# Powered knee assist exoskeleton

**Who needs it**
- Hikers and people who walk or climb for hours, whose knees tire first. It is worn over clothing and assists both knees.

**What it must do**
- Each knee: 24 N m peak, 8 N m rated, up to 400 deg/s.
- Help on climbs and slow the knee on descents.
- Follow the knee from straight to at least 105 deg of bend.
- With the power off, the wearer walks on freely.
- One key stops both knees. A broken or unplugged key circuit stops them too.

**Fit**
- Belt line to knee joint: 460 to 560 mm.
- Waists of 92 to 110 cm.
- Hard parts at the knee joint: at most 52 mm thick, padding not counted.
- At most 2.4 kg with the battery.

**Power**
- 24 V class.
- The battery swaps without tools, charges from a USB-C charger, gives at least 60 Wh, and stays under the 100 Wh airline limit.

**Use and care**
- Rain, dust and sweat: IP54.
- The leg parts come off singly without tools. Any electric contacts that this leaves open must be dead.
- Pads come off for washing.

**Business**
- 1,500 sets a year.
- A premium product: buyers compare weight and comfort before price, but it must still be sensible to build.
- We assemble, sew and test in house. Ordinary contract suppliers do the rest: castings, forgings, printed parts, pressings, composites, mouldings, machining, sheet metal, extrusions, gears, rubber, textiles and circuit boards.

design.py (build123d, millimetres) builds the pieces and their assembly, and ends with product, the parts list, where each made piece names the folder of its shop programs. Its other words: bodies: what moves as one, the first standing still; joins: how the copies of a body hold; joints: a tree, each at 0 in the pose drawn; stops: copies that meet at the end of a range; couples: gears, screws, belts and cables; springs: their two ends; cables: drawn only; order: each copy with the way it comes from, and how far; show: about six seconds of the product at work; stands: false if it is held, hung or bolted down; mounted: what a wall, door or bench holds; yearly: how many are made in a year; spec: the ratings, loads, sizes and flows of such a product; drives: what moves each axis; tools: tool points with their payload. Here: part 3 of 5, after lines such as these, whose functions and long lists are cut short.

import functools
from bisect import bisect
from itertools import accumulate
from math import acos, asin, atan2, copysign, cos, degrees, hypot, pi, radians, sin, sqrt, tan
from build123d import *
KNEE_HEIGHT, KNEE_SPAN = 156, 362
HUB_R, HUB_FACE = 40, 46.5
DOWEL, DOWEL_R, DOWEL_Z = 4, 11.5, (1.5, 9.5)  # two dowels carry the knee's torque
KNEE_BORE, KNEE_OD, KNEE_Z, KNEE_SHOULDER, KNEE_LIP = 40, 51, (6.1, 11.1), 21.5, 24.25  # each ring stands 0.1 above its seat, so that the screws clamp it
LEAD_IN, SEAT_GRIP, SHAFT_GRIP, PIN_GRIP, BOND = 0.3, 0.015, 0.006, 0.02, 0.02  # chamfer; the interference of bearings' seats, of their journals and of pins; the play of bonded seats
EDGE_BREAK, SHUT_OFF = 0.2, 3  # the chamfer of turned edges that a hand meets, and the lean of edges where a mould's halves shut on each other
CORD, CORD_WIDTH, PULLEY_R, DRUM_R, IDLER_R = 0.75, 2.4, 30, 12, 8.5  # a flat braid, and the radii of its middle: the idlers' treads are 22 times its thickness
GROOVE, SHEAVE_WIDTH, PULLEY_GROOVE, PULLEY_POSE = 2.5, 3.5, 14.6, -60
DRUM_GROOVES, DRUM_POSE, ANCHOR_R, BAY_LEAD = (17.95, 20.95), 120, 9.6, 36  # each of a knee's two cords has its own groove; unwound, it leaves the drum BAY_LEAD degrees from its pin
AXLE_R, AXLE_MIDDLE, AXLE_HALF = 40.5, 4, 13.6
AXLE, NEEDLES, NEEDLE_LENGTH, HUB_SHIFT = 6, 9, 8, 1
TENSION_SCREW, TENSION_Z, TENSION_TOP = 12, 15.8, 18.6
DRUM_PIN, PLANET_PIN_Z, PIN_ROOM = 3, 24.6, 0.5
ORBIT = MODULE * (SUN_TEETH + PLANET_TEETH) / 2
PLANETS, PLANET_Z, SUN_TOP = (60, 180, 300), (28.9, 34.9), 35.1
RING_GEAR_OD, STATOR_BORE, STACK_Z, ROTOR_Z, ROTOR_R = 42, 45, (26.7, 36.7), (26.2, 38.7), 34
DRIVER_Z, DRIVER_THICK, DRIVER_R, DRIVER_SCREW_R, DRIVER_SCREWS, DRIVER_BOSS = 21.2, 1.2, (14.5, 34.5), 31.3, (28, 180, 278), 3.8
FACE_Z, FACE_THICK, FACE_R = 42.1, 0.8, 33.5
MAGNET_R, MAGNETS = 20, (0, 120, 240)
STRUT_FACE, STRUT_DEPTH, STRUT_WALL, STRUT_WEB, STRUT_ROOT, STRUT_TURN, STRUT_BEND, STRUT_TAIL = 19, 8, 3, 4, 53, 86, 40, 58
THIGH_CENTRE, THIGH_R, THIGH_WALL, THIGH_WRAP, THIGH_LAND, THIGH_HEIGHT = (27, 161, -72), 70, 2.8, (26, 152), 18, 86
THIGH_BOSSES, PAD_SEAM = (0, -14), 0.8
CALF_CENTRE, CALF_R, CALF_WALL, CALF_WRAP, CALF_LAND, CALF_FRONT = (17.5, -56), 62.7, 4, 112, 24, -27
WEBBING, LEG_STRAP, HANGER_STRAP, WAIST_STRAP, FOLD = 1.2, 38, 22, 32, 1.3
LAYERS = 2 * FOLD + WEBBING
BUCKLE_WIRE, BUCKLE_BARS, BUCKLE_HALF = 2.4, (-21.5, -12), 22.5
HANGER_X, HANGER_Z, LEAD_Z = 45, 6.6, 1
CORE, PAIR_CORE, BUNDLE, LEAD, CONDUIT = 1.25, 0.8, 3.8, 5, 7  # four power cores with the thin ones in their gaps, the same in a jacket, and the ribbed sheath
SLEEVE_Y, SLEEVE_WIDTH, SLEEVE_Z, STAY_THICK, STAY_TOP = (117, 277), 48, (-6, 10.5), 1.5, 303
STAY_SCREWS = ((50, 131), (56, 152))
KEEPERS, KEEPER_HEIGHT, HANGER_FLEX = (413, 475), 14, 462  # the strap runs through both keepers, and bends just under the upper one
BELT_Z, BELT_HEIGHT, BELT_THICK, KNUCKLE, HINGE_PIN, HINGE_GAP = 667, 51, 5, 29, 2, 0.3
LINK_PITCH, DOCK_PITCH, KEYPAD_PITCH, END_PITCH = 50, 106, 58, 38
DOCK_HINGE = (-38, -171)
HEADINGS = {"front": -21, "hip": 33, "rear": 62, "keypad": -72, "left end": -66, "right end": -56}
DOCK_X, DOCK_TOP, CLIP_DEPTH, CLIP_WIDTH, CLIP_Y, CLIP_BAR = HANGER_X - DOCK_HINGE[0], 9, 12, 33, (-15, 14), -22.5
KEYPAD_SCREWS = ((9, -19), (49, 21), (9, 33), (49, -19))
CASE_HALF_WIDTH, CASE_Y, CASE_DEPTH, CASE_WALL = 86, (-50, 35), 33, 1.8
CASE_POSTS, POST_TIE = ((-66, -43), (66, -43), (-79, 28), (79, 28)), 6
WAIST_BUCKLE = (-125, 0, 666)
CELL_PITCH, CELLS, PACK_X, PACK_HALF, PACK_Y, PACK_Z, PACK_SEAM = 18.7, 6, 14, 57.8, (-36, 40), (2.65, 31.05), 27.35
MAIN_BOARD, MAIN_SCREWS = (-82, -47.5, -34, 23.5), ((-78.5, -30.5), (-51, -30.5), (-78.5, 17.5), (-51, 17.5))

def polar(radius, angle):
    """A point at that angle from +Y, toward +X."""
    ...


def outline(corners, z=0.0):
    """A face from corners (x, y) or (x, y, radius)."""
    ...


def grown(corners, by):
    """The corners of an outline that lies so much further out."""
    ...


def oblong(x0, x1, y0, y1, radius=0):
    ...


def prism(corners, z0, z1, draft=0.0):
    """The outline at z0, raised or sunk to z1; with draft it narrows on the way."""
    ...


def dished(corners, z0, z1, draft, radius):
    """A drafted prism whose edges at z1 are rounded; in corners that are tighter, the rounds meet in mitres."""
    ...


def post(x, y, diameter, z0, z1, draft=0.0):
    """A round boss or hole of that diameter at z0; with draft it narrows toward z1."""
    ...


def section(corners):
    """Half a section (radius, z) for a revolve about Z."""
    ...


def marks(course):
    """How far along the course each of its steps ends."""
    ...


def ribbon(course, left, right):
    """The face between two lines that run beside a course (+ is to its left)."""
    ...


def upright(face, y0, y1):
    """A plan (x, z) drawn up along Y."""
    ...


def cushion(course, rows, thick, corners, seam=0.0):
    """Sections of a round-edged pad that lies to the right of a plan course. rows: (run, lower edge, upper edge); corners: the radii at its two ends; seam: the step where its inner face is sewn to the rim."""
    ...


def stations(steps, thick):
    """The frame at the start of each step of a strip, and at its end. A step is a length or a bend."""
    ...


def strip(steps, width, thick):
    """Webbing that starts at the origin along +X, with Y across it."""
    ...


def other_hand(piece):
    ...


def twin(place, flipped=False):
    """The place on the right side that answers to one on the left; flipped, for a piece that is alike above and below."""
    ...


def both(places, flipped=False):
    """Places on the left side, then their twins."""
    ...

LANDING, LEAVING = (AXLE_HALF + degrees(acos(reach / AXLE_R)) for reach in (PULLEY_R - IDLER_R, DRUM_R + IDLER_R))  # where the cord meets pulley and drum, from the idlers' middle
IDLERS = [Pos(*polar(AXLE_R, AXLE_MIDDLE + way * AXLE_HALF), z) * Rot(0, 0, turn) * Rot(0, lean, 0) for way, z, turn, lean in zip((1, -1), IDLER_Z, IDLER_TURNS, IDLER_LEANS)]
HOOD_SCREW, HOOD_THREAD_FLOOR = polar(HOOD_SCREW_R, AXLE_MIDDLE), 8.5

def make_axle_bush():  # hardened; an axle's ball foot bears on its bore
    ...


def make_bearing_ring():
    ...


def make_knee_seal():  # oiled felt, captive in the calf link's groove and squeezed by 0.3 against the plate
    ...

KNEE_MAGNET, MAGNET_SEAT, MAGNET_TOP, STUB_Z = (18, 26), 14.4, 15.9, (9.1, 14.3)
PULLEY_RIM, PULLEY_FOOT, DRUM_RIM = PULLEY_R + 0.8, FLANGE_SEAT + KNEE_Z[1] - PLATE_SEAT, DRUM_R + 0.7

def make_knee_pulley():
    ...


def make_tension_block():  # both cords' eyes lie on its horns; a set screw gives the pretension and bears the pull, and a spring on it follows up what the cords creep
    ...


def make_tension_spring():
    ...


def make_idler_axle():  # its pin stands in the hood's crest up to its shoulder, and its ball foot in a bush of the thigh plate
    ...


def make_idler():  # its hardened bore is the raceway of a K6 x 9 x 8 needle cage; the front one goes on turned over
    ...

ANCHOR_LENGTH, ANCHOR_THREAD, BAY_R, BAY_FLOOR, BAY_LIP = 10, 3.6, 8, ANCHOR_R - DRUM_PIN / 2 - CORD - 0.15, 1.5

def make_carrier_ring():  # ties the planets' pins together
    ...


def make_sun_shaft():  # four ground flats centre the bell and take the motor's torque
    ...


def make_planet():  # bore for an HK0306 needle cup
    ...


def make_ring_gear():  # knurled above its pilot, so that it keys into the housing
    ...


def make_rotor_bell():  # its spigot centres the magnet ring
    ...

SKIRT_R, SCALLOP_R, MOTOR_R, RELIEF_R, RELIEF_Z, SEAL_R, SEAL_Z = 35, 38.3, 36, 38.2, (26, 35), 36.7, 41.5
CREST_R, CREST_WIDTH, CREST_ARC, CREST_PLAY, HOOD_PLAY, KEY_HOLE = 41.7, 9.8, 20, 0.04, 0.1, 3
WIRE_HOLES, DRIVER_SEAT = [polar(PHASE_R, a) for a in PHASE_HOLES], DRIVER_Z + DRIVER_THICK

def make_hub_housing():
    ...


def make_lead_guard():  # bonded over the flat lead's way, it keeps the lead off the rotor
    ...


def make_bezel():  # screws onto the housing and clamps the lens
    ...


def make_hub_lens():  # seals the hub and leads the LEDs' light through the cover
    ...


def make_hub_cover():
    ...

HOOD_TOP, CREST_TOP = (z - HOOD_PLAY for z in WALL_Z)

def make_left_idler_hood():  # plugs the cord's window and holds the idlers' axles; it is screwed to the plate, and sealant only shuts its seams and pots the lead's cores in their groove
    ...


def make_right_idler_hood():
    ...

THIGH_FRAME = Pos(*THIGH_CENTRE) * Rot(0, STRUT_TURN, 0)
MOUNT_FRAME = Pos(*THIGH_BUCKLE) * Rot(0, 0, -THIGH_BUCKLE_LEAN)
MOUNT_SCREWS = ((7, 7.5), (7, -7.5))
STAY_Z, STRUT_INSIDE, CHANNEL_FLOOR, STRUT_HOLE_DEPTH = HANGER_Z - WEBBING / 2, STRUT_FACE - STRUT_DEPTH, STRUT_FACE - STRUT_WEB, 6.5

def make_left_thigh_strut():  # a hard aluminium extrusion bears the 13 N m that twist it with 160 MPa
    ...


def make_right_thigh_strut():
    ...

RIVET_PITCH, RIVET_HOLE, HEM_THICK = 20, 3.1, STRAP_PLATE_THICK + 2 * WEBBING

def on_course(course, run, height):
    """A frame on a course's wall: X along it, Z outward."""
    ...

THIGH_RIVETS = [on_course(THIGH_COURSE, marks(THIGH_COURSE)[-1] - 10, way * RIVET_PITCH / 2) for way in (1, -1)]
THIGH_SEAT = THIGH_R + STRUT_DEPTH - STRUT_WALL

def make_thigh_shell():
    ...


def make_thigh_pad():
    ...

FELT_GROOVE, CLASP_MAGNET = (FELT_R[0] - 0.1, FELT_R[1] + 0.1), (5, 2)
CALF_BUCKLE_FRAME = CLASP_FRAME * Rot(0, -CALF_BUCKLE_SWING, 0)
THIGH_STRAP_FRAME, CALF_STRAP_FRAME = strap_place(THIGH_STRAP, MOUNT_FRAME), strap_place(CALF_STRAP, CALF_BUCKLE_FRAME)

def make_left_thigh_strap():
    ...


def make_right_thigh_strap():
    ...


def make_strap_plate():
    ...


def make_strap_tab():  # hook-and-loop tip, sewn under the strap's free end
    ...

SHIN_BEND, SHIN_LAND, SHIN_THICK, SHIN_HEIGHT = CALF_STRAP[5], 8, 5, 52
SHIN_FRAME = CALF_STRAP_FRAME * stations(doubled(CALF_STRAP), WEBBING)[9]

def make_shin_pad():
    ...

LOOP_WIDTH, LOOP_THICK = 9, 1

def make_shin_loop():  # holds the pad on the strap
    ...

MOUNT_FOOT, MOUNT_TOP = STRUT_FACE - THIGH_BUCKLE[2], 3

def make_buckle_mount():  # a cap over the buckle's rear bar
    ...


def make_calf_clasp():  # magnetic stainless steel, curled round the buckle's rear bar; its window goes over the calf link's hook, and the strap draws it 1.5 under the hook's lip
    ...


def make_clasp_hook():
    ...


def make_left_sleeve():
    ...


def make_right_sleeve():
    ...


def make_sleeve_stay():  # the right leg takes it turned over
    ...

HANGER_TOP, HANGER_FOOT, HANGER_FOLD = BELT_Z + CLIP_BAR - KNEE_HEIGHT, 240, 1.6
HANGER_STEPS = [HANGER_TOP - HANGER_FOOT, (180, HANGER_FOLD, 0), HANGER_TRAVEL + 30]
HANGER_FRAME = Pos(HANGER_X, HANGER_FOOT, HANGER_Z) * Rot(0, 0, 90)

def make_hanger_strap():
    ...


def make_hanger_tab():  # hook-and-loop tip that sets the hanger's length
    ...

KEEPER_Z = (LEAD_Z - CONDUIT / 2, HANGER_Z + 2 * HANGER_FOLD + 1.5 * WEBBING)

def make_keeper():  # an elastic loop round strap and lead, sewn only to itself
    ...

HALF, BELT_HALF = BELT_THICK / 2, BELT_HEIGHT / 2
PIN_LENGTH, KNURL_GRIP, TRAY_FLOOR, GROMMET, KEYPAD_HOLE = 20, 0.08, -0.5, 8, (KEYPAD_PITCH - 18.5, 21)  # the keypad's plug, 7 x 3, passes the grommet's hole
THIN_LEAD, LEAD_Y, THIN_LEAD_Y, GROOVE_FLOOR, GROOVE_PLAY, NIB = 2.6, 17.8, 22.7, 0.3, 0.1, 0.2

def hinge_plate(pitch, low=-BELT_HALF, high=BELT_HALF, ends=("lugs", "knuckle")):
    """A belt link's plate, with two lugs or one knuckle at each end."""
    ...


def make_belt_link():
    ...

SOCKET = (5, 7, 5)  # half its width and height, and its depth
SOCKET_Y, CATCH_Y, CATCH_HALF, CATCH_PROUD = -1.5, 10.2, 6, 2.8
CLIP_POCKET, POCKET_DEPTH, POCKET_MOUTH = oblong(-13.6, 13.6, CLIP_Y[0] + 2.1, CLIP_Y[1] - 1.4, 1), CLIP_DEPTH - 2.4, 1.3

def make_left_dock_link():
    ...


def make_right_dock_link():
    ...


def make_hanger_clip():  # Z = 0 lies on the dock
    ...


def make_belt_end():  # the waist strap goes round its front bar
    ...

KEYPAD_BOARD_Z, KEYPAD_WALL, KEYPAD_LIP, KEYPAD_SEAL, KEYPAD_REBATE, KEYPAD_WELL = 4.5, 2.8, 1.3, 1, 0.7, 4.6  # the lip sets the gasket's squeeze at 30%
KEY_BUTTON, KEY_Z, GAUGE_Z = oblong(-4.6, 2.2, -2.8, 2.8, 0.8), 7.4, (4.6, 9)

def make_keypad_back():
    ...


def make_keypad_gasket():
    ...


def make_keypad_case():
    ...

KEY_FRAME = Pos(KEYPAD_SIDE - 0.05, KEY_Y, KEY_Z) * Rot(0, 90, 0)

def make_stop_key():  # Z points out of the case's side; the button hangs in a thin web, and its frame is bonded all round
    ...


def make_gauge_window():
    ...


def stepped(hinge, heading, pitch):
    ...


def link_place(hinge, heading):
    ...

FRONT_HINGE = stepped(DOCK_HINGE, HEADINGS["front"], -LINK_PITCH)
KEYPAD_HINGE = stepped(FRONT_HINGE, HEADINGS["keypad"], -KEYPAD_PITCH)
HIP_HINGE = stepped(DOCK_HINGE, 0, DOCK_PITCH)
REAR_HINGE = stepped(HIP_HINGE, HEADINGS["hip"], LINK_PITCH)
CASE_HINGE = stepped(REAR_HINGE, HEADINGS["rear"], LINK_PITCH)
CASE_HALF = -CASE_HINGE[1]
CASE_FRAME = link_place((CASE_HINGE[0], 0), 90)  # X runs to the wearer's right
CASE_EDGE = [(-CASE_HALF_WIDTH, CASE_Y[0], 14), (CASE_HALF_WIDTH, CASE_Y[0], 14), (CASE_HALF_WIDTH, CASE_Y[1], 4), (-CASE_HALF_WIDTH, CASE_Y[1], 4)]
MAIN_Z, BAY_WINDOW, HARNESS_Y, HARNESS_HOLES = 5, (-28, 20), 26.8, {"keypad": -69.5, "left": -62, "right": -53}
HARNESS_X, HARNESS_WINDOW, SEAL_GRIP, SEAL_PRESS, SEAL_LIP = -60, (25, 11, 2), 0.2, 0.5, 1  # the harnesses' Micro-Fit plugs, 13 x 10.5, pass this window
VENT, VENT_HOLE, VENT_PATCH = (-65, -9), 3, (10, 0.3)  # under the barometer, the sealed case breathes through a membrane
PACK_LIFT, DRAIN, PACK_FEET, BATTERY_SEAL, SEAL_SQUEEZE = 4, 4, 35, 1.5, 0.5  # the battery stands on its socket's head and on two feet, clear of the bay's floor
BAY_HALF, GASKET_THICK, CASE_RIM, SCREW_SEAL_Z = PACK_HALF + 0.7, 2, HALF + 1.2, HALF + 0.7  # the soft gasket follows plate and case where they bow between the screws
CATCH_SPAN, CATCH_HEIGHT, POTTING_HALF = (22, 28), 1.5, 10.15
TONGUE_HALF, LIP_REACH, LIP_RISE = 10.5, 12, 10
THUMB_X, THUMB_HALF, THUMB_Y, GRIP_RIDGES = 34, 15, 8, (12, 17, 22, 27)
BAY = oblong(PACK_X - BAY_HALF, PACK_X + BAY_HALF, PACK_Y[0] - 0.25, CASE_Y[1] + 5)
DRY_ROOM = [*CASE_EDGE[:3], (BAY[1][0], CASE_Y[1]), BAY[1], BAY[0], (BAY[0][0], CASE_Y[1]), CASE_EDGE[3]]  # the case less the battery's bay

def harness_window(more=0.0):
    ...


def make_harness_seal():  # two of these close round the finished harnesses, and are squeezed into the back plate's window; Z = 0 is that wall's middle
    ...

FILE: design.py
def make_back_plate():
    with BuildPart() as plate:
        add(Pos(-CASE_HALF, 0) * hinge_plate(2 * CASE_HALF, ends=("lugs", "lugs")))
        add(prism(CASE_EDGE, -HALF, HALF))
        add([prism(oblong(way * (CASE_HALF_WIDTH + 1), way * (CASE_HALF - 5), -23, 23, 1), -HALF, 0.3) for way in (1, -1)], mode=Mode.SUBTRACT)
        add(prism(grown(CASE_EDGE, -2.2), HALF, TRAY_FLOOR), mode=Mode.SUBTRACT)
        add(prism(grown(BAY, CASE_WALL), TRAY_FLOOR, HALF) - prism(BAY, TRAY_FLOOR, HALF) & prism(grown(CASE_EDGE, -1), TRAY_FLOOR, HALF))  # under the gasket
        for x in (PACK_X - 40, PACK_X, PACK_X + 40):  # the battery slides on these ribs
            add(prism(oblong(x - 0.8, x + 0.8, PACK_Y[0] - 1, CASE_Y[1] - 2), -0.6, HALF))
        for x, y in CASE_POSTS:
            add(prism(oblong(x - 5.2, x + 5.2, y - 5.2, y + 5.2), TRAY_FLOOR, HALF))
            add(post(x, y, 8.6, HALF, HALF + 1.5, 2))
            add(post(x, y, 6, -HALF, 1.8, 1), mode=Mode.SUBTRACT)
            add(post(x, y, 3.2, 0, 6), mode=Mode.SUBTRACT)
            add(post(x, y, 5.2, HALF + 1.5, SCREW_SEAL_Z), mode=Mode.SUBTRACT)  # an O-ring shuts each screw's hole
        for x, y in MAIN_SCREWS:
            add(post(x, y, 5, -0.6, MAIN_Z, 1))
            add(post(x, y, 1.8, MAIN_Z, MAIN_Z - 5.8, 0.5), mode=Mode.SUBTRACT)
        add(Pos(HARNESS_X, HARNESS_Y) * prism(harness_window(), -HALF, TRAY_FLOOR), mode=Mode.SUBTRACT)
        add(post(*VENT, VENT_HOLE, -HALF, TRAY_FLOOR), mode=Mode.SUBTRACT)
        add([post(PACK_X + x, BAY[0][1] + DRAIN / 2, DRAIN, -HALF, TRAY_FLOOR) for x in (-50, -20, 20, 50)], mode=Mode.SUBTRACT)  # rain drains from the battery's bay
        add([prism(oblong(PACK_X + way * 5, PACK_X + way * 35, *BAY_WINDOW, 5), TRAY_FLOOR, -HALF, 1) for way in (1, -1)], mode=Mode.SUBTRACT)  # windows between the ribs save weight
    return plate.part


def make_case_gasket():
    with BuildPart() as gasket:
        with BuildSketch():
            add(outline(DRY_ROOM))
            add(outline(grown(DRY_ROOM, -CASE_WALL)), mode=Mode.SUBTRACT)
        extrude(amount=GASKET_THICK)
    return gasket.part


def rear_body(inset):
    """The rear case, or the room in it: a drafted box with a bevelled lower edge."""
    top = CASE_DEPTH - inset
    bevel = Solid.extrude(Plane.YZ.offset(-120) * outline([(CASE_Y[0] - 5 + inset * 1.4, CASE_DEPTH - 14), (CASE_Y[0] + 14 + inset * 1.4, CASE_DEPTH + 5), (CASE_Y[0] - 5, CASE_DEPTH + 5)]), (240, 0, 0))
    return prism(grown(CASE_EDGE, -inset), CASE_RIM, top, 1.5) - bevel


CASE_ROOF, CASE_ROUND, BAY_FLARE = CASE_DEPTH - CASE_WALL, CASE_WALL / 2, 1.3


def dry_hollow():
    """The room in the rear case beside the walls of the battery's bay, with its corners rounded."""
    with BuildPart(mode=Mode.PRIVATE) as room:
        add(rear_body(CASE_WALL))
        add(prism(grown(BAY, CASE_WALL), CASE_ROOF + 0.1, CASE_RIM, 0.5), mode=Mode.SUBTRACT)
        roof = room.faces().filter_by(lambda face: face.normal_at().Z > 0.5).edges()
        corners = [room.edges().sort_by_distance((PACK_X + way * (BAY_HALF + CASE_WALL), CASE_Y[1] - CASE_WALL, CASE_DEPTH / 2))[0] for way in (1, -1)]
        fillet([*roof, *corners], CASE_ROUND)
    return room.part


def battery_bay():
    with BuildPart(mode=Mode.PRIVATE) as bay:
        add(prism(BAY, CASE_RIM, CASE_ROOF, 0.5))
        fillet(bay.edges().filter_by_position(Axis.Z, CASE_RIM + 1, CASE_DEPTH), CASE_ROUND)
    return bay.part


def bay_flares():
    """The bay's mouth widens toward the rim, so that the mould shuts on leaning edges there."""
    height, y = CASE_ROOF - CASE_RIM, CASE_Y[1] - 0.3
    side = lambda way: [(PACK_X + way * (BAY_HALF + out), y + on) for out, on in ((-1, -BAY_FLARE - 1), (BAY_FLARE, 0), (BAY_FLARE, 2), (-1, 2))]
    return [Solid.extrude(outline(side(way), CASE_RIM), Vector(-way * tan(radians(SHUT_OFF)), -tan(radians(1.5)), 1) * height) for way in (1, -1)]


def battery_notches():
    """A tongue with a window latches the battery, and beside it a thumb reaches the ridges on the battery's lid."""
    sides = [oblong(way * a, way * b, y, CASE_Y[1] + 12, radius) for way in (1, -1) for a, b, y, radius in ((TONGUE_HALF, TONGUE_HALF + 1.5, 3, 0.7), (THUMB_X - THUMB_HALF, THUMB_X + THUMB_HALF, THUMB_Y, 10))]
    return [Pos(PACK_X, 0) * prism(corners, CASE_ROOF - 1, CASE_DEPTH + 1) for corners in (oblong(-7, 7, *CATCH_SPAN, 1), *sides)]


def finger_lip():
    """The tongue's tip flares out over the battery's cap, so that a fingertip gets under it."""
    y, z = CASE_Y[1] - 1, CASE_ROOF
    edge = [(y - 1, z), (y, z), (y + LIP_REACH, z + LIP_RISE), (y + LIP_REACH - 0.1, z + LIP_RISE + 2.2), (y - 0.5, CASE_DEPTH), (y - 1, CASE_DEPTH)]
    return Solid.extrude(Plane.YZ.offset(PACK_X - TONGUE_HALF) * outline(edge), (2 * TONGUE_HALF, 0, 0))


def make_rear_case():
    with BuildPart() as case:
        add(rear_body(0))
        add(dry_hollow(), mode=Mode.SUBTRACT)
        add(battery_bay(), mode=Mode.SUBTRACT)
        add(bay_flares(), mode=Mode.SUBTRACT)
        add(Pos(PACK_X, 0) * prism(oblong(-POTTING_HALF, POTTING_HALF, PACK_Y[0] - 4, PACK_Y[0] + 1), CASE_RIM, PACK_SEAM, 0.5), mode=Mode.SUBTRACT)  # the battery's socket is potted in here
        add([Pos(PACK_X + way * PACK_FEET, 0) * prism(oblong(-0.8, 0.8, PACK_Y[0] - 1, PACK_Y[0] + PACK_LIFT), CASE_ROOF + 0.1, CASE_RIM + 4, 0.5) for way in (1, -1)])
        add(battery_notches(), mode=Mode.SUBTRACT)
        add(finger_lip())
        for x, y in CASE_POSTS:
            add(post(x, y, 6.6, CASE_ROOF + 0.1, HALF + 1.5, 0.7) & rear_body(0.5))
            add([prism(oblong(x - a, x + a, y - b, y + b), CASE_ROOF + 0.1, CASE_ROOF - POST_TIE, 0.7) & rear_body(0.5) for a, b in ((5.6, 1.7), (1.7, 5.6))])  # low ribs tie its foot to the walls
            add(post(x, y, 2.4, HALF + 1.5, 14, 0.5), mode=Mode.SUBTRACT)
    return case.part


PACK_EDGE, PACK_WALL = oblong(-PACK_HALF, PACK_HALF, *PACK_Y, 2), 1.4
CELL_ROOM, SHEET_THICK = 18.6, 0.25  # the largest 18650 cell is 18.6 across
CELL_Z, CELL_Y = PACK_Z[0] + PACK_WALL + CELL_ROOM / 2, -30
CELL_X = [CELL_PITCH * (k - (CELLS - 1) / 2) for k in range(CELLS)]
BMS_Z, USB_X = CELL_Z + CELL_ROOM / 2 + SHEET_THICK, CELL_PITCH
CAP_WALL, CAP_DEPTH, CAP_GRIP, BEAD, BEAD_SPAN = 1, 4.5, 0.15, 0.6, (2, 3.4)


def cap_groove(face, way):
    """For a bead of the cap, across the pack's back or front."""
    return prism(oblong(-40.3, 40.3, PACK_Y[1] - BEAD_SPAN[1] - 0.1, PACK_Y[1] - BEAD_SPAN[0] + 0.1), face, face + way * BEAD)


def pack_notches():
    """For the blade plug, and for the USB Type-C receptacle's shell of 8.94 x 3.26."""
    return [prism(oblong(-8.4, 8.4, PACK_Y[0] - 1, PACK_Y[0] + 3), PACK_SEAM, PACK_SEAM - 7, SHUT_OFF), prism(oblong(USB_X - 4.7, USB_X + 4.7, PACK_Y[1] - 3, PACK_Y[1] + 1), PACK_SEAM, BMS_Z + 0.8, SHUT_OFF)]


def make_battery_case():
    with BuildPart() as case:
        add(prism(PACK_EDGE, PACK_SEAM, PACK_Z[0], 0.5))
        add(dished(grown(PACK_EDGE, -PACK_WALL), PACK_SEAM, PACK_Z[0] + PACK_WALL, 0.5, PACK_WALL / 2), mode=Mode.SUBTRACT)
        for x in CELL_X[1:]:  # ribs between the cells
            add(prism(oblong(x - CELL_PITCH / 2 - 0.6, x - CELL_PITCH / 2 + 0.6, CELL_Y + 2, CELL_Y + 62), PACK_Z[0] + 1, PACK_Z[0] + PACK_WALL + 3))
        add([*pack_notches(), cap_groove(PACK_Z[0], 1)], mode=Mode.SUBTRACT)
    return case.part


def make_battery_lid():
    low, high = CATCH_SPAN[0] - PACK_LIFT + 0.3, CATCH_SPAN[1] - PACK_LIFT - 0.1
    with BuildPart() as lid:
        add(dished(PACK_EDGE, PACK_SEAM, PACK_Z[1], 0.5, 0.5))
        add(prism(grown(PACK_EDGE, -PACK_WALL), PACK_SEAM, PACK_Z[1] - PACK_WALL, 0.5), mode=Mode.SUBTRACT)
        add(Solid.extrude(Plane.YZ.offset(-6) * outline([(low, PACK_Z[1]), (high, PACK_Z[1]), (high, PACK_Z[1] + CATCH_HEIGHT), (high - 1.3, PACK_Z[1] + CATCH_HEIGHT)]), (12, 0, 0)))  # the catch
        add([prism(oblong(way * THUMB_X - 9, way * THUMB_X + 9, y - 0.8, y + 0.8, 0.7), PACK_Z[1], PACK_Z[1] + CATCH_HEIGHT, 10) for way in (1, -1) for y in GRIP_RIDGES])
        add(cap_groove(PACK_Z[1], -1), mode=Mode.SUBTRACT)
        inner_x, (foot, head) = PACK_HALF - PACK_WALL - 0.1, (PACK_Y[0] + PACK_WALL + 0.1, PACK_Y[1] - PACK_WALL - 0.1)
        for way in (1, -1):  # lugs that centre it on the case for the weld
            for y0, y1 in ((foot, foot + 6), (head - 6, head)):
                add(prism(oblong(way * inner_x, way * (inner_x - 0.9), y0, y1), PACK_Z[1] - PACK_WALL + 0.1, PACK_SEAM - 1, 0.5))
    return lid.part


SHEET_EDGE = oblong(-52, 52, -28, 30, 2)
CAP_MOUTH = oblong(CAP_GRIP - PACK_HALF, PACK_HALF - CAP_GRIP, PACK_Z[0] + CAP_GRIP, PACK_Z[1] - CAP_GRIP, 0.5)


SOCKET_HEAD, BLADE_ROOM = oblong(-11, 11, PACK_SEAM - 10, PACK_SEAM + 3, 1.5), oblong(-8.4, 8.4, PACK_SEAM - 7.4, PACK_SEAM + 0.4, 0.5)  # as x and z


def make_battery_seal():  # on the socket's head; the latched battery squeezes it by a third, all round the contacts
    with BuildPart() as seal:
        with BuildSketch():
            add(outline(SOCKET_HEAD))
            add(outline(BLADE_ROOM), mode=Mode.SUBTRACT)
        extrude(amount=BATTERY_SEAL)
    return seal.part


def make_cell_insulator():  # between the cells and their board
    with BuildPart() as sheet:
        extrude(outline(SHEET_EDGE), SHEET_THICK)
    return sheet.part


def make_battery_cap():  # stretched over the pack's top, it keeps rain from the charging socket
    with BuildPart() as cap:
        add(prism(grown(CAP_MOUTH, CAP_WALL), CAP_DEPTH, -CAP_WALL, 0.6))
        add(prism(CAP_MOUTH, CAP_DEPTH, 0, 0.6), mode=Mode.SUBTRACT)
        for face, way in zip(PACK_Z, (1, -1)):  # two beads with ramps snap into the pack's grooves
            bead = [(face, BEAD_SPAN[0]), (face + way * BEAD, BEAD_SPAN[0]), (face + way * BEAD, BEAD_SPAN[0] + 0.5), (face, BEAD_SPAN[1])]
            add(Solid.extrude(Plane.YZ.offset(-40) * outline(bead), (80, 0, 0)))
    return cap.part


SIDE_PAD = ((-76, 153.7), 21, [29.6, (-21, 62), 84, (-33, 32), 14])


def make_side_pad():  # drawn in plan as x and -y
    length = marks(SIDE_PAD)[-1]
    with BuildPart() as pad:
        add(Solid.make_loft(cushion(SIDE_PAD, [(0, -19.5, 19.5), (length, -19.5, 19.5)], 10, (14, 14))))
    return pad.part


LUMBAR_X, LUMBAR_THICK, LUMBAR_PUFF, LUMBAR_BLEND = 101, 4, 7, 2.5
LUMBAR_EDGE = [(26, -56, 30), (88, -28, 60), (140, -25, 14), (140, 20, 14), (88, 24, 60), (30, 34, 60)]
LUMBAR_PANELS = [[(3, -17, 4), (3, -53, 4), (62, -30, 4)], [(5, -11, 3), (62, -25, 4), (62, 3, 4)], [(3, -4, 4), (58, 10, 4), (3, 29, 4)], [(68, -25, 4), (123, -14, 4), (68, 18, 4)], [(128, -6, 2), (128, 16, 2), (86, 17, 2)]]
LUMBAR_R, LUMBAR_WRAP, LUMBAR_FLAT = 80, 58, 150
LUMBAR_COURSE = ((polar(LUMBAR_R, -LUMBAR_WRAP)[0] - LUMBAR_FLAT / 2, polar(LUMBAR_R, LUMBAR_WRAP)[1] - LUMBAR_R), LUMBAR_WRAP, [(-LUMBAR_WRAP, LUMBAR_R), LUMBAR_FLAT, (-LUMBAR_WRAP, LUMBAR_R)])
LUMBAR_BLOCK = oblong(-40, 40, -12, 22, 8)


def make_lumbar_pad():  # Z points back; it stands off the back plate on a block
    edge = LUMBAR_EDGE + [(-x, y, r) for x, y, r in LUMBAR_EDGE[::-1]]
    with BuildPart() as pad:
        add(upright(ribbon(LUMBAR_COURSE, 0, -LUMBAR_THICK), -70, 50))
        add(prism(edge, 1, -60, 1), mode=Mode.INTERSECT)
        puff = upright(ribbon(LUMBAR_COURSE, -1, -LUMBAR_THICK - LUMBAR_PUFF), -70, 50)
        for panel in LUMBAR_PANELS:
            for way in (1, -1):
                block = (prism([(way * x, y, r) for x, y, r in panel], 1, -60, 1) & puff).solid()
                front = [edge for face in block.faces() if face.normal_at().Z < -0.3 for edge in face.edges()]
                add(block.fillet(LUMBAR_BLEND, [edge for edge in front if sum(edge.is_same(other) for other in front) == 1]) if panel[0][0] < LUMBAR_FLAT / 2 else block)
        add(prism(LUMBAR_BLOCK, -1, CASE_HINGE[0] - HALF - LUMBAR_X, 5))
    return pad.part


LEFT_END = stepped(KEYPAD_HINGE, HEADINGS["left end"], -END_PITCH)
RIGHT_END = stepped(FRONT_HINGE, HEADINGS["right end"], -END_PITCH)
WAIST_BARS = {"left": (WAIST_BUCKLE[0] + 2, -19), "right": (WAIST_BUCKLE[0], 35)}
WAIST_LOOP, WAIST_RAMP = HALF + WEBBING / 2, (45, 2)
WAIST_KEEPERS = {"left": (30, 17, 0), "right": (24, 14, 2)}  # its middle from the buckle's bar, its width, and the folds that it holds outside the loop


def waist_strap(side):
    """Frame, start and steps of a waist strap. The frame stands on the buckle's bar, X toward the belt end and Z to the tail's side.
    The strap is sewn round the belt end's bar, and the buckle's friction bar holds its tail; the two tails let out 235, for waists of 90 to 113 cm."""
    (x0, y0), (x1, y1) = WAIST_BARS[side], LEFT_END if side == "left" else (RIGHT_END[0], -RIGHT_END[1])
    length, (angle, radius) = hypot(x1 - x0, y1 - y0), WAIST_RAMP
    frame = Pos(x0, y0, BELT_Z) * Rot(0, 0, degrees(atan2(y1 - y0, x1 - x0))) * Rot(90, 0, 0)
    ramp = (2 * WAIST_LOOP - WEBBING - BOND - (2 * radius + WEBBING) * (1 - cos(radians(angle)))) / sin(radians(angle))
    tail = round(length) - 11
    folds = [(-180, WEBBING, 0), tail - 6] if side == "left" else [(180, WEBBING, 0), tail - 16, (-180, WEBBING, 0), tail - 10]
    sewn = [min(1.5 * WAIST_STRAP, tail - 3), (angle, radius, 0), ramp, (-angle, radius, 0), 1.5]
    return frame, Pos(length - stations(sewn, WEBBING)[-1].position.X, 0, WEBBING + BOND - WAIST_LOOP), [*sewn, (-180, HALF, 0), length, (-180, HALF, 0), tail, *folds]


def waist_piece(steps, width, thick):
    with BuildPart() as band:
        add(strip(steps, width, thick))
    return band.part


def make_left_waist_strap():
    return waist_piece(waist_strap("left")[2], WAIST_STRAP, WEBBING)


def make_right_waist_strap():
    return waist_piece(waist_strap("right")[2], WAIST_STRAP, WEBBING)


def waist_keeper(side):
    """Steps of the elastic loop that holds a waist strap's folded tail."""
    half, rise = WAIST_STRAP / 2 - 0.55, 2 * WAIST_LOOP + WEBBING * (1 + 3 * WAIST_KEEPERS[side][2]) - 2
    return [half, (90, 1, 0), rise, (90, 1, 0), WAIST_STRAP - 1, (90, 1, 0), rise, (90, 1, 0), half]


def make_left_waist_keeper():
    return waist_piece(waist_keeper("left"), WAIST_KEEPERS["left"][1], LOOP_THICK)


def make_right_waist_keeper():
    return waist_piece(waist_keeper("right"), WAIST_KEEPERS["right"][1], LOOP_THICK)



DRIVER_SLOT, PAD_THICK, PAD_HOLE = oblong(-11.8, 11.8, 0, 40), 0.5, 4
LEAD_PLUG, KEYPAD_PLUG, BMS_PADS_Y, BMS_TAPS_Y, PLUG_POLES = (21, 12), (KEYPAD_HOLE[0], 6), -22, -4.6, (-4.2, 4.2)
MAIN_PLUGS = {"left": (-69.7, 14.5), "right": (-58.6, 14.5), "keypad": (-78.4, 8), "pack": (-53.7, -10), "pack data": (-51, 9.8)}


def driver_sketch():
    """A horseshoe round the drum, open where the cords leave; it lies face down."""
    with BuildSketch(mode=Mode.PRIVATE) as shape:
        Circle(DRIVER_R[1])
        Circle(DRIVER_R[0], mode=Mode.SUBTRACT)
        add(outline(DRIVER_SLOT), mode=Mode.SUBTRACT)
        with Locations(*(polar(DRIVER_SCREW_R, -a) for a in DRIVER_SCREWS)):
            Circle(1.1, mode=Mode.SUBTRACT)
    return shape.sketch


def make_driver_board():
    with BuildPart() as board:
        extrude(driver_sketch(), DRIVER_THICK)
    return board.part


def make_thermal_pad():  # between the driver and the housing's wall
    with BuildPart() as pad:
        with BuildSketch():
            Circle(DRIVER_R[1] - 0.5)
            Circle(18, mode=Mode.SUBTRACT)
            add(outline(oblong(-40, 40, LEAD_PLUG[1], 40)), mode=Mode.SUBTRACT)
            with Locations(*WIRE_HOLES):
                Circle(PAD_HOLE / 2, mode=Mode.SUBTRACT)
            for angle in DRIVER_SCREWS[1:]:
                with Locations(Pos(*polar(DRIVER_SCREW_R + 2, angle)) * Rot(0, 0, 90 - angle)):
                    SlotCenterToCenter(4, DRIVER_BOSS + 0.6, mode=Mode.SUBTRACT)
        extrude(amount=PAD_THICK)
    return pad.part


def make_face_board():
    with BuildPart() as board:
        with BuildSketch():
            Circle(FACE_R)
            with Locations(*(polar(MAGNET_R, a) for a in MAGNETS)):
                Circle(1, mode=Mode.SUBTRACT)
        extrude(amount=FACE_THICK)
    return board.part


def plain_board(corners, holes, thick):
    with BuildPart() as board:
        with BuildSketch():
            add(outline(corners))
            if holes:
                with Locations(*holes):
                    Circle(1.2, mode=Mode.SUBTRACT)
        extrude(amount=thick)
    return board.part


KEYPAD_BOARD, MAIN_EDGE, BMS_EDGE = oblong(5.5, 52.4, -23, 37, 2), oblong(*MAIN_BOARD, 2), oblong(-52, 52, -28, PACK_Y[1] - 1.7, 2)


def make_keypad_board():
    return plain_board(KEYPAD_BOARD, KEYPAD_SCREWS, 1)


def make_main_board():
    return plain_board(MAIN_EDGE, MAIN_SCREWS, 1.6)


def make_battery_board():
    return plain_board(BMS_EDGE, (), 1)


# ---------------------------------------------------------------- bought parts

def tube(bore, outside, z0, z1):
    with BuildPart() as ring:
        revolve(section(oblong(bore / 2, outside / 2, z0, z1)), Axis.Z)
    return ring.part


def make_leg_buckle():  # a wire frame with a sliding bar; the origin is on its rear bar
    with BuildPart() as buckle:
        frame = outline(oblong(BUCKLE_BARS[0], 0, -BUCKLE_HALF, BUCKLE_HALF, 3)).outer_wire()
        add(Solid.sweep(Face(Wire.make_circle(BUCKLE_WIRE / 2, Plane(frame @ 0, z_dir=frame % 0))), frame))
        add(Pos(BUCKLE_BARS[1], 0, -LAYERS) * Rot(90, 0, 0) * post(0, 0, BUCKLE_WIRE, -BUCKLE_HALF, BUCKLE_HALF))
        for way in (1, -1):
            add(prism(oblong(BUCKLE_BARS[1] - 1.6, BUCKLE_BARS[1] + 1.6, way * BUCKLE_HALF - 1.7, way * BUCKLE_HALF + 1.7, 0.5), -LAYERS - 1.4, 1.6))
    return buckle.part


def make_waist_socket():  # X runs to the wearer's left, Z forward
    with BuildPart() as half:
        with BuildSketch(Plane.XY.offset(-4)):
            add(outline([(-38, -23, 4), (-24, -23, 3), (-20, -26.5, 4), (-11, -19, 4), (-3, -25, 3), (3, -25), (3, -10, 3), (-2, -7, 3), (-2, 7, 3), (3, 10, 3), (3, 25), (-3, 25, 3), (-11, 19, 4), (-20, 26.5, 4), (-24, 23, 3), (-38, 23, 4)]))
            add(outline(oblong(-40, -26, -18, 18)), mode=Mode.SUBTRACT)
        extrude(amount=8)
        add(Pos(-35, 1, 0) * Rot(90, 0, 0) * post(0, 0, BELT_THICK, -20, 20))
        add(prism(oblong(-45, -35, -23, 23, 2), -8, -3) - prism(oblong(-41, -30, -19, 19), -9, 0) - prism(oblong(-46, -30, -19, 19), -6.2, 0))  # its friction bar
        for way in (1, -1):  # release levers and their rivets
            add(prism([(-19, way * 17, 1.5), (-4, way * 17, 1.5), (-5, way * 27, 2), (-13, way * 25, 2)], -2, 2))
            add(post(-16, way * 17, 5, 4, 4.7))
    return half.part


def make_waist_tongue():
    with BuildPart() as half:
        with BuildSketch(Plane.XY.offset(-3)):
            add(outline([(3.2, -25), (39, -25, 7), (39, 25, 7), (3.2, 25), (3.2, 9.7, 1), (-1.7, 6.7, 3), (-1.7, -6.7, 3), (3.2, -9.7, 1)]))
            add(outline(oblong(11, 45, -19, 19)), mode=Mode.SUBTRACT)
        extrude(amount=6)
        add(Pos(19, 1, -2) * Rot(90, 0, 0) * post(0, 0, BELT_THICK, -21, 21))
        add(prism(oblong(31, 38, -22, 22, 2), 2, 5.5))
    return half.part


def make_conduit(length):  # ribbed sheath of the lead; it is slit along one side, and opened over the finished lead
    ribs = [p for k in range(int(length / 3)) for p in ((CONDUIT / 2 - 0.45, 3 * k), (CONDUIT / 2, 3 * k + 0.8), (CONDUIT / 2, 3 * k + 2.2))]
    with BuildPart() as sheath:
        revolve(Rot(0, 0, 272) * section([(LEAD / 2 + 0.1, 0), *ribs, (CONDUIT / 2 - 0.45, length), (LEAD / 2 + 0.1, length)]), Axis.Z, 356)
    return sheath.part


# kind: head's diameter and height, by thread
HEADS = {"ISO4762": {2: (3.8, 2)}, "ISO7380": {3: (5.7, 1.65)}, "ISO7045": {2: (4, 1.6)}, "TAPPING": {2.2: (4.2, 1.8), 2.9: (5.5, 2.4)}}


def make_screw(kind, size, length):
    r = size / 2
    if kind == "ISO10642":
        head = [(r, r - 1.12 * size), (1.12 * size, 0), (0, 0)]
    else:
        across, high = HEADS[kind][size]
        head = [(r, 0), (across / 2, 0), *([(across / 2, high)] if kind == "ISO4762" else [(across / 2, high * 0.3), (across * 0.3, high)]), (0, high)]
    tip = [(0, -length), (0.3, -length), (r, 0.8 * size - length)] if kind == "TAPPING" else [(0, -length), (r * 0.8, -length), (r, r * 0.2 - length)]
    with BuildPart() as screw:
        revolve(section(tip + head), Axis.Z)
        with BuildSketch(Plane.XY.offset(head[-1][1])):
            RegularPolygon(size * 0.36, 6)
        extrude(amount=-0.4 * size, mode=Mode.SUBTRACT)
    return screw.part


def make_dowel(size, length):
    with BuildPart() as dowel:
        Cylinder(size / 2, length, align=(Align.CENTER, Align.CENTER, Align.MIN))
        chamfer(dowel.edges().filter_by(GeomType.CIRCLE), size / 10)
    return dowel.part


def make_disc(size, height):
    with BuildPart() as disc:
        Cylinder(size / 2, height, align=(Align.CENTER, Align.CENTER, Align.MIN))
    return disc.part


def make_rivet(grip):
    with BuildPart() as rivet:
        revolve(section([(0, -grip - 1.8), (1.8, -grip - 1.2), (2.6, -grip), (1.5, -grip), (1.5, 0), (2.6, 0), (1.8, 1.2), (0, 1.8)]), Axis.Z)
    return rivet.part


def make_grommet(bore):
    r, lip = GROMMET / 2, GROMMET / 2 + 1
    with BuildPart() as grommet:
        revolve(section([(bore / 2, -HALF - 1), (lip, -HALF - 1), (lip, -HALF), (r, -HALF), (r, TRAY_FLOOR), (lip, TRAY_FLOOR), (lip, TRAY_FLOOR + 1), (bore / 2, TRAY_FLOOR + 1)]), Axis.Z)
    return grommet.part


def make_o_ring(bore, cord):
    with BuildPart() as ring:
        Torus((bore + cord) / 2, cord / 2)
    return ring.part


def make_stator():  # 18 wound teeth on a 10 mm stack
    with BuildPart() as stator:
        revolve(section(oblong(STATOR_BORE / 2, 24.5, *STACK_Z)), Axis.Z)
        revolve(section(oblong(29.6, 30.6, *STACK_Z)), Axis.Z)
        with BuildSketch(Plane.XY.offset(STACK_Z[0] - 1.4)):
            with PolarLocations(27, 18):
                RectangleRounded(5.6, 7.4, 0.8)
        extrude(amount=STACK_Z[1] - STACK_Z[0] + 2.6)
    return stator.part


def make_magnet_ring():  # 20 magnets in a steel band
    with BuildPart() as ring:
        revolve(section(oblong(32.53, ROTOR_R, *ROTOR_Z)), Axis.Z)
        with BuildSketch(Plane.XY.offset(STACK_Z[0])):
            with PolarLocations(31.9, 20):
                Rectangle(1.8, 8)
        extrude(amount=STACK_Z[1] - STACK_Z[0])
    return ring.part


@functools.cache
def make_left_drive_cord():
    def arc(frame, a, b, radius, rise=lambda part: 0, lift=lambda part: 0):
        """Places on a wheel, each with the direction of the braid's width."""
        count = round(abs(b - a) * radians(radius) / 1.5)
        return [((frame * Pos(*polar(radius + lift(k / count), a + (b - a) * k / count), rise(k / count))).position, Plane(frame).z_dir) for k in range(count + 1)]

    ease = lambda part: (1 - cos(pi * min(max(part, 0), 1))) / 2
    rear, front, spare, (low, high) = AXLE_MIDDLE + LEAVING, AXLE_MIDDLE - LEAVING, (LEAVING - LANDING) / 2, DRUM_GROOVES
    step = arc(Pos(0, 0, high), rear, front, DRUM_R, lambda part: (low - high) * ease(2 * part - 0.5), lambda part: (DRUM_RIM + CORD - DRUM_R) * ease(4 * min(part, 1 - part)))
    wraps = [arc(Pos(0, 0, high), front + 360, rear, DRUM_R) + step[1:-1] + arc(Pos(0, 0, low), front + 360, rear, DRUM_R), arc(IDLERS[0], spare - 90, 90 - spare, IDLER_R),
             arc(Pos(0, 0, PULLEY_GROOVE), AXLE_MIDDLE + LANDING, AXLE_MIDDLE + 360 - LANDING, PULLEY_R), arc(IDLERS[1], 90 + spare, 270 - spare, IDLER_R)]
    way = [place for wrap, following in zip(wraps, wraps[1:] + wraps[:1]) for place in wrap + [tuple(a + (b - a) * (k / 20) for a, b in zip(wrap[-1], following[0])) for k in range(1, 20)]]
    corners = []
    for (before, _), (here, across), (after, _) in zip(way[-1:] + way[:-1], way, way[1:] + way[:1]):
        ahead = (after - here).normalized() + (here - before).normalized()
        corners.append([here + across.normalized() * (w * CORD_WIDTH / 2) + ahead.cross(across).normalized() * (t * (CORD / 2 - 0.02)) for w, t in ((-1, -1), (1, -1), (1, 1), (-1, 1))])
    faces = []
    for first in range(0, len(corners), 20):
        run = (corners + corners[:1])[first:first + 21]
        rails = [Edge.make_spline(list(points), parameters=list(range(len(run)))) for points in zip(*run)]
        faces += [Face.make_surface_from_curves(a, b) for a, b in zip(rails, rails[1:] + rails[:1])]
    with BuildPart() as cord:
        add(Solid(Shell(faces)).fix())
    return cord.part


def make_right_drive_cord():
    return other_hand(make_left_drive_cord())


def make_headless_screw(length):  # M3, with a socket or slot in its upper end
    with BuildPart() as screw:
        revolve(section([(0, 0), (1.5, 0), (1.5, 0.4 - length), (1.1, -length), (0, -length)]), Axis.Z)
        with BuildSketch():
            RegularPolygon(0.75, 6, major_radius=False)
        extrude(amount=-2, mode=Mode.SUBTRACT)
    return screw.part


def make_hub_plug():  # shuts the tension screw's key hole
    r, wall = KEY_HOLE / 2, HUB_R - SCALLOP_R
    with BuildPart() as plug:
        revolve(section([(0, -1.2), (r - 0.2, -1.2), (r + 0.4, -0.1), (r, -0.1), (r, wall), (r + 1, wall), (r + 0.7, wall + 0.5), (0, wall + 0.5)]), Axis.Z)
    return plug.part


def make_block(half_x, half_y, z0, z1, draft=0.0):
    with BuildPart() as block:
        add(prism(oblong(-half_x, half_x, -half_y, half_y), z0, z1, draft))
    return block.part


def make_battery_socket():  # Y = 0 is the face of its head
    foot = BATTERY_SEAL - SEAL_SQUEEZE - PACK_LIFT
    with BuildPart() as socket:
        add(Pos(0, foot - 2.7) * make_block(POTTING_HALF - 0.05, 3, CASE_RIM, PACK_SEAM, 0.5))
        add(upright(outline(SOCKET_HEAD), foot, 0))
    return socket.part


def make_dock_plug():  # with its moulded-on boot
    neck, end = CLIP_Y[0] - 0.5 - SOCKET_Y, HANGER_FLEX + KNEE_HEIGHT - BELT_Z - SOCKET_Y
    with BuildPart() as plug:
        add(make_block(*SOCKET[:2], 0, POCKET_DEPTH))
        add([Pos(0, 0, z) * Rot(-90, 0, 0) * post(0, 0, size, a, b) for size, z, a, b in ((LEAD, LEAD / 2 + 0.05, neck, 0), (CONDUIT, LEAD_Z + KNEE_SPAN / 2 + DOCK_HINGE[1] - DOCK_TOP, end, neck))])
    return plug.part


def make_cell():
    with BuildPart() as cell:
        revolve(section([(0, 0), (8.8, 0), (9.2, 0.5), (9.2, 63.3), (8.8, 63.8), (3.3, 63.8), (3.3, 65), (0, 65)]), Axis.Z)
    return cell.part


# ---------------------------------------------------------------- where everything stands

LEG = Pos(0, -KNEE_SPAN / 2, KNEE_HEIGHT) * Rot(90, 0, 0)
RIGHT_LEG = twin(LEG)
DOCK, KEYPAD = link_place(DOCK_HINGE, 0), link_place(KEYPAD_HINGE, HEADINGS["keypad"])
CLIP = DOCK * Pos(DOCK_X, 0, DOCK_TOP)
LINKS = [link_place(FRONT_HINGE, HEADINGS["front"]), link_place(HIP_HINGE, HEADINGS["hip"]), link_place(REAR_HINGE, HEADINGS["rear"])]
HINGES = [CASE_HINGE, REAR_HINGE, HIP_HINGE, DOCK_HINGE, FRONT_HINGE]
ALL_HINGES = [*HINGES, KEYPAD_HINGE, *((x, -y) for x, y in HINGES)]

BAY_FRAME = CASE_FRAME * Pos(PACK_X, 0)
PACK = BAY_FRAME * Pos(0, PACK_LIFT)
BUCKLE = link_place(WAIST_BUCKLE[:2], -90) * Pos(0, WAIST_BUCKLE[2] - BELT_Z)
WAIST_PLACES = {side: waist_strap(side)[0] * waist_strap(side)[1] for side in WAIST_BARS}
KEEPER_PLACES = {side: waist_strap(side)[0] * Pos(x, 0.05, -WAIST_LOOP - (WEBBING + LOOP_THICK) / 2) * Rot(0, 0, 90) for side, (x, _, _) in WAIST_KEEPERS.items()}
PULLEY, CARRIER = Rot(0, 0, PULLEY_POSE), Rot(0, 0, DRUM_POSE)
UNDER = Rot(180, 0, 0)
PLANET_PLACES = [CARRIER * Rot(0, 0, -a) * Pos(0, ORBIT, PLANET_Z[0]) for a in PLANETS]
SHIN_COURSE = ((0, WEBBING / 2 + 1.5), 0, [(SHIN_BEND[0], SHIN_BEND[1] + WEBBING + 1.5)])
LOOP_PLACES = [SHIN_FRAME * on_course(SHIN_COURSE, marks(SHIN_COURSE)[-1] * part, 0) * Pos(0, -LEG_STRAP / 2 - 1, -0.7) * Rot(0, 0, 90) * Pos(0, 0, -2.6) * Rot(0, -90, 0) for part in (0.09, 0.72)]
UPPER_CONDUIT, LOWER_CONDUIT = (SLEEVE_Y[1] - 13, HANGER_FLEX - 5), ((19.3, 85.1), 22.6, 36)
CELL_LINKS = [(CELL_X[k] + CELL_PITCH / 2, CELL_Y + (65 if k % 2 == 0 else -0.2)) for k in range(CELLS - 1)]


def legs(*places, flipped=False):
    """Places given on the left leg, for both legs."""
    return both([LEG * place for place in places], flipped)


def up(z, spot=(0, 0)):
    return Pos(*spot, z)


if __name__ == "__main__":
    housing, bezel, lens, cover, pulley, bearing_ring = make_hub_housing(), make_bezel(), make_hub_lens(), make_hub_cover(), make_knee_pulley(), make_bearing_ring()
    carrier_ring, sun, planet, ring_gear, bell = make_carrier_ring(), make_sun_shaft(), make_planet(), make_ring_gear(), make_rotor_bell()
    axle, bush, idler, tension_block, tension_spring, felt, guard = make_idler_axle(), make_axle_bush(), make_idler(), make_tension_block(), make_tension_spring(), make_knee_seal(), make_lead_guard()
    driver, thermal_pad, face_board = make_driver_board(), make_thermal_pad(), make_face_board()
    thigh_shell, thigh_pad, shin_pad, shin_loop, strap_tab = make_thigh_shell(), make_thigh_pad(), make_shin_pad(), make_shin_loop(), make_strap_tab()
    mount, clasp, hook, stay, hanger, hanger_tab, keeper = make_buckle_mount(), make_calf_clasp(), make_clasp_hook(), make_sleeve_stay(), make_hanger_strap(), make_hanger_tab(), make_keeper()
    clip, belt_link, belt_end, side_pad = make_hanger_clip(), make_belt_link(), make_belt_end(), make_side_pad()
    hub_plug, stator, magnet_ring, o_ring, leg_buckle, cell = make_hub_plug(), make_stator(), make_magnet_ring(), make_o_ring(71.4, 1), make_leg_buckle(), make_cell()
    knee_inner, knee_outer, neck_inner, neck_outer = tube(KNEE_BORE, 45.3, 0, 5), tube(45.6, KNEE_OD, 0, 5), tube(30, 33.3, 0, 4), tube(33.6, 37, 0, 4)
    drum_inner, drum_outer, rotor_inner, rotor_outer = tube(6, 8.2, 0, 5), tube(8.6, 13, 0, 5), tube(5, 6.9, 0, 5), tube(7.3, 11, 0, 5)
    planet_needles, idler_needles, brass_insert = tube(3.04, 6.5, 0, 6), tube(AXLE + 0.04, NEEDLES, 0.1 - NEEDLE_LENGTH / 2, NEEDLE_LENGTH / 2 - 0.1), tube(3, 4, -4, 0)
    knee_magnet, rotor_magnet, lens_magnet, cover_magnet = tube(*KNEE_MAGNET, 0, MAGNET_TOP - MAGNET_SEAT), make_disc(6, 2), make_disc(4, 1), make_disc(4, 0.7)
    drum_pin, dowel, hinge_pin, spacer = make_dowel(DRUM_PIN, 12), make_dowel(DOWEL, DOWEL_Z[1] - DOWEL_Z[0]), make_dowel(HINGE_PIN, PIN_LENGTH), tube(3.2, 6, 0, STRUT_INSIDE - STAY_Z)
    case_screw, button_screw, stay_screw, board_screw = make_screw("ISO4762", 2, 6), make_screw("ISO7380", 3, 8), make_screw("ISO7380", 3, 10), make_screw("ISO7045", 2, 4)
    small_sunk, middle_sunk, large_sunk, hood_screw = make_screw("ISO10642", 2, 4), make_screw("ISO10642", 3, 6), make_screw("ISO10642", 3, 8), make_screw("ISO10642", 3, 12)
    anchor_pin, tension_screw, clasp_magnet = make_headless_screw(ANCHOR_LENGTH), make_headless_screw(TENSION_SCREW), make_disc(*CLASP_MAGNET)
    shell_screw, keypad_screw, main_screw = make_screw("TAPPING", 2.9, 9.5), make_screw("TAPPING", 2.2, 9.5), make_screw("TAPPING", 2.2, 6.5)
    strap_plate, thigh_rivet, calf_rivet = make_strap_plate(), make_rivet(THIGH_WALL + HEM_THICK), make_rivet(CALF_WALL + HEM_THICK)
    upper_conduit, lower_conduit = make_conduit(UPPER_CONDUIT[1] - UPPER_CONDUIT[0]), make_conduit(LOWER_CONDUIT[2])
    harness_seal, well_plug, screw_seal = make_harness_seal(), make_dowel(KEYPAD_WELL + 0.2, 2.5), make_o_ring(3, 1)
    socket, plug, cell_link, cell_tab = make_block(*SOCKET[:2], -SOCKET[2], 0), make_dock_plug(), make_block(13, 4, 0, 0.2), make_block(4, 4, 0, 0.2)
    assembly = Compound(children=[
        CASE_FRAME * make_back_plate(),  # Back plate-1
        CASE_FRAME * make_rear_case(),  # Rear case-1
        *[CASE_FRAME * up(1.8, spot) * UNDER * shell_screw for spot in CASE_POSTS],  # Shell screw
        *[CASE_FRAME * up(SCREW_SEAL_Z + 0.4, spot) * screw_seal for spot in CASE_POSTS],  # Screw O-ring
        CASE_FRAME * up(MAIN_Z) * make_main_board(),  # Main board-1
        *[CASE_FRAME * up(MAIN_Z + 1.6, spot) * main_screw for spot in MAIN_SCREWS],  # Main board screw
        CASE_FRAME * up(HALF) * make_case_gasket(),  # Case gasket-1
        CASE_FRAME * up(TRAY_FLOOR, VENT) * make_disc(*VENT_PATCH),  # Vent membrane-1
        *[CASE_FRAME * Pos(HARNESS_X, HARNESS_Y, (TRAY_FLOOR - HALF) / 2) * turn * harness_seal for turn in (Location(), UNDER)],  # Harness seal
        KEYPAD * Pos(*KEYPAD_HOLE) * make_grommet(THIN_LEAD),  # Small grommet-1
        PACK * Pos(0, PACK_Y[0] + SEAL_SQUEEZE - BATTERY_SEAL) * make_battery_socket(),  # Battery socket-1
        PACK * Pos(0, PACK_Y[0] + SEAL_SQUEEZE) * Rot(90, 0, 0) * make_battery_seal(),  # Battery seal-1
        PACK * make_battery_case(),  # Battery case-1
        PACK * make_battery_lid(),  # Battery lid-1
        PACK * up(BMS_Z) * make_battery_board(),  # Battery board-1
        PACK * up(BMS_Z - SHEET_THICK) * make_cell_insulator(),  # Cell insulator-1
        PACK * Pos(0, PACK_Y[1]) * Rot(90, 0, 0) * make_battery_cap(),  # Battery cap-1
        PACK * Pos(0, PACK_Y[0] + 2, PACK_SEAM) * make_block(7.95, 2, -7, 0),  # Battery plug-1
        *[PACK * Pos(x, CELL_Y + 65 * (k % 2), CELL_Z) * Rot(90 if k % 2 else -90, 0, 0) * cell for k, x in enumerate(CELL_X)],  # Cell
        *[PACK * up(CELL_Z, spot) * Rot(-90, 0, 0) * cell_link for spot in CELL_LINKS],  # Cell link
        *[PACK * Pos(x, CELL_Y - 0.2, CELL_Z) * Rot(-90, 0, 0) * cell_tab for x in (CELL_X[0], CELL_X[-1])],  # Cell tab
        link_place((LUMBAR_X, 0), 90) * make_lumbar_pad(),  # Lumbar pad-1
        *[place * belt_link for place in both(LINKS, True)],  # Belt link
        DOCK * make_left_dock_link(),  # Left dock link-1
        twin(DOCK) * make_right_dock_link(),  # Right dock link-1
        *[place * socket for place in both(CLIP * Pos(0, SOCKET_Y))],  # Dock socket
        *[place * side_pad for place in both(Pos(0, 0, BELT_Z - 4) * Rot(90, 0, 0), True)],  # Side pad
        *[Pos(*spot, BELT_Z + way * BELT_HALF) * Rot(90 + way * 90, 0, 0) * hinge_pin for spot in ALL_HINGES for way in (1, -1)],  # Hinge pin
        KEYPAD * make_keypad_back(),  # Keypad back-1
        KEYPAD * make_keypad_case(),  # Keypad case-1
        KEYPAD * up(KEYPAD_BOARD_Z) * make_keypad_board(),  # Keypad board-1
        KEYPAD * KEY_FRAME * make_stop_key(),  # Stop key-1
        KEYPAD * Pos(KEYPAD_PITCH - 3.9, 0, GAUGE_Z[1]) * Rot(0, 90, 0) * make_gauge_window(),  # Gauge window-1
        *[KEYPAD * up(2.2, spot) * UNDER * keypad_screw for spot in KEYPAD_SCREWS],  # Keypad screw
        *[KEYPAD * up(-HALF, spot) * well_plug for spot in KEYPAD_SCREWS],  # Well plug
        KEYPAD * up(HALF) * make_keypad_gasket(),  # Keypad gasket-1
        *[place * belt_end for place in (link_place(LEFT_END, HEADINGS["left end"]), twin(link_place(RIGHT_END, HEADINGS["right end"]), True))],  # Belt end
        WAIST_PLACES["left"] * make_left_waist_strap(),  # Left waist strap-1
        WAIST_PLACES["right"] * make_right_waist_strap(),  # Right waist strap-1
        KEEPER_PLACES["left"] * make_left_waist_keeper(),  # Left waist keeper-1
        KEEPER_PLACES["right"] * make_right_waist_keeper(),  # Right waist keeper-1
        BUCKLE * make_waist_tongue(),  # Waist buckle tongue-1
        BUCKLE * make_waist_socket(),  # Waist buckle socket-1
        *[place * clip for place in both(CLIP)],  # Hanger clip
        *[place * plug for place in both(CLIP * Pos(0, SOCKET_Y))],  # Dock plug
        *[place * hanger for place in legs(HANGER_FRAME, flipped=True)],  # Hanger strap
        *[place * hanger_tab for place in legs(Pos(HANGER_X, HANGER_TOP - HANGER_STEPS[2], HANGER_Z + WEBBING / 2))],  # Hanger tab
        *[place * keeper for place in legs(*(Pos(HANGER_X + 0.05, y, KEEPER_Z[0] - 0.5) for y in KEEPERS), flipped=True)],  # Keeper
        *[place * upper_conduit for place in legs(Pos(HANGER_X, UPPER_CONDUIT[0], LEAD_Z) * Rot(-90, 0, 0))],  # Upper lead sheath
        *[place * lower_conduit for place in legs(up(CHANNEL_FLOOR - CONDUIT / 2, LOWER_CONDUIT[0]) * Rot(0, 0, -LOWER_CONDUIT[1]) * Rot(-90, 0, 0))],  # Lower lead sheath
        *[place * stay for place in (LEG * up(STAY_Z - STAY_THICK), RIGHT_LEG * up(STAY_Z) * Rot(0, 180, 0))],  # Sleeve stay
        LEG * make_left_sleeve(),  # Left sleeve-1
        RIGHT_LEG * make_right_sleeve(),  # Right sleeve-1
        *[place * stay_screw for place in legs(*(up(STAY_Z - STAY_THICK, spot) * UNDER for spot in STAY_SCREWS))],  # Stay screw
        *[place * spacer for place in legs(*(up(STAY_Z, spot) for spot in STAY_SCREWS))],  # Stay spacer
        LEG * make_left_thigh_strut(),  # Left thigh strut-1
        RIGHT_LEG * make_right_thigh_strut(),  # Right thigh strut-1
        LEG * make_left_idler_hood(),  # Left idler hood-1
        RIGHT_LEG * make_right_idler_hood(),  # Right idler hood-1
        *[place * hood_screw for place in legs(up(HOOD_TOP, HOOD_SCREW))],  # Hood screw
        *[place * thigh_shell for place in legs(THIGH_FRAME, flipped=True)],  # Thigh shell
        *[place * thigh_pad for place in legs(THIGH_FRAME * Pos(0, 2.5), flipped=True)],  # Thigh pad
        LEG * THIGH_STRAP_FRAME * make_left_thigh_strap(),  # Left thigh strap-1
        twin(LEG * THIGH_STRAP_FRAME) * make_right_thigh_strap(),  # Right thigh strap-1
        *[place * thigh_rivet for place in legs(*(THIGH_FRAME * seat * up(HEM_THICK) for seat in THIGH_RIVETS))],  # Thigh rivet
        *[place * mount for place in legs(MOUNT_FRAME, flipped=True)],  # Buckle mount
        *[place * leg_buckle for place in legs(MOUNT_FRAME, CALF_BUCKLE_FRAME, flipped=True)],  # Leg buckle
        *[place * strap_tab for place in legs(THIGH_STRAP_FRAME * up(WEBBING / 2), CALF_STRAP_FRAME * up(WEBBING / 2), flipped=True)],  # Strap tab
        *[place * brass_insert for place in legs(*(THIGH_FRAME * Pos(x, 0, THIGH_SEAT) for x in THIGH_BOSSES), *(MOUNT_FRAME * up(MOUNT_FOOT, spot) * UNDER for spot in MOUNT_SCREWS))],  # Brass insert
        *[place * large_sunk for place in legs(*(MOUNT_FRAME * up(MOUNT_FOOT - STRUT_WEB, spot) * UNDER for spot in MOUNT_SCREWS))],  # Mount screw
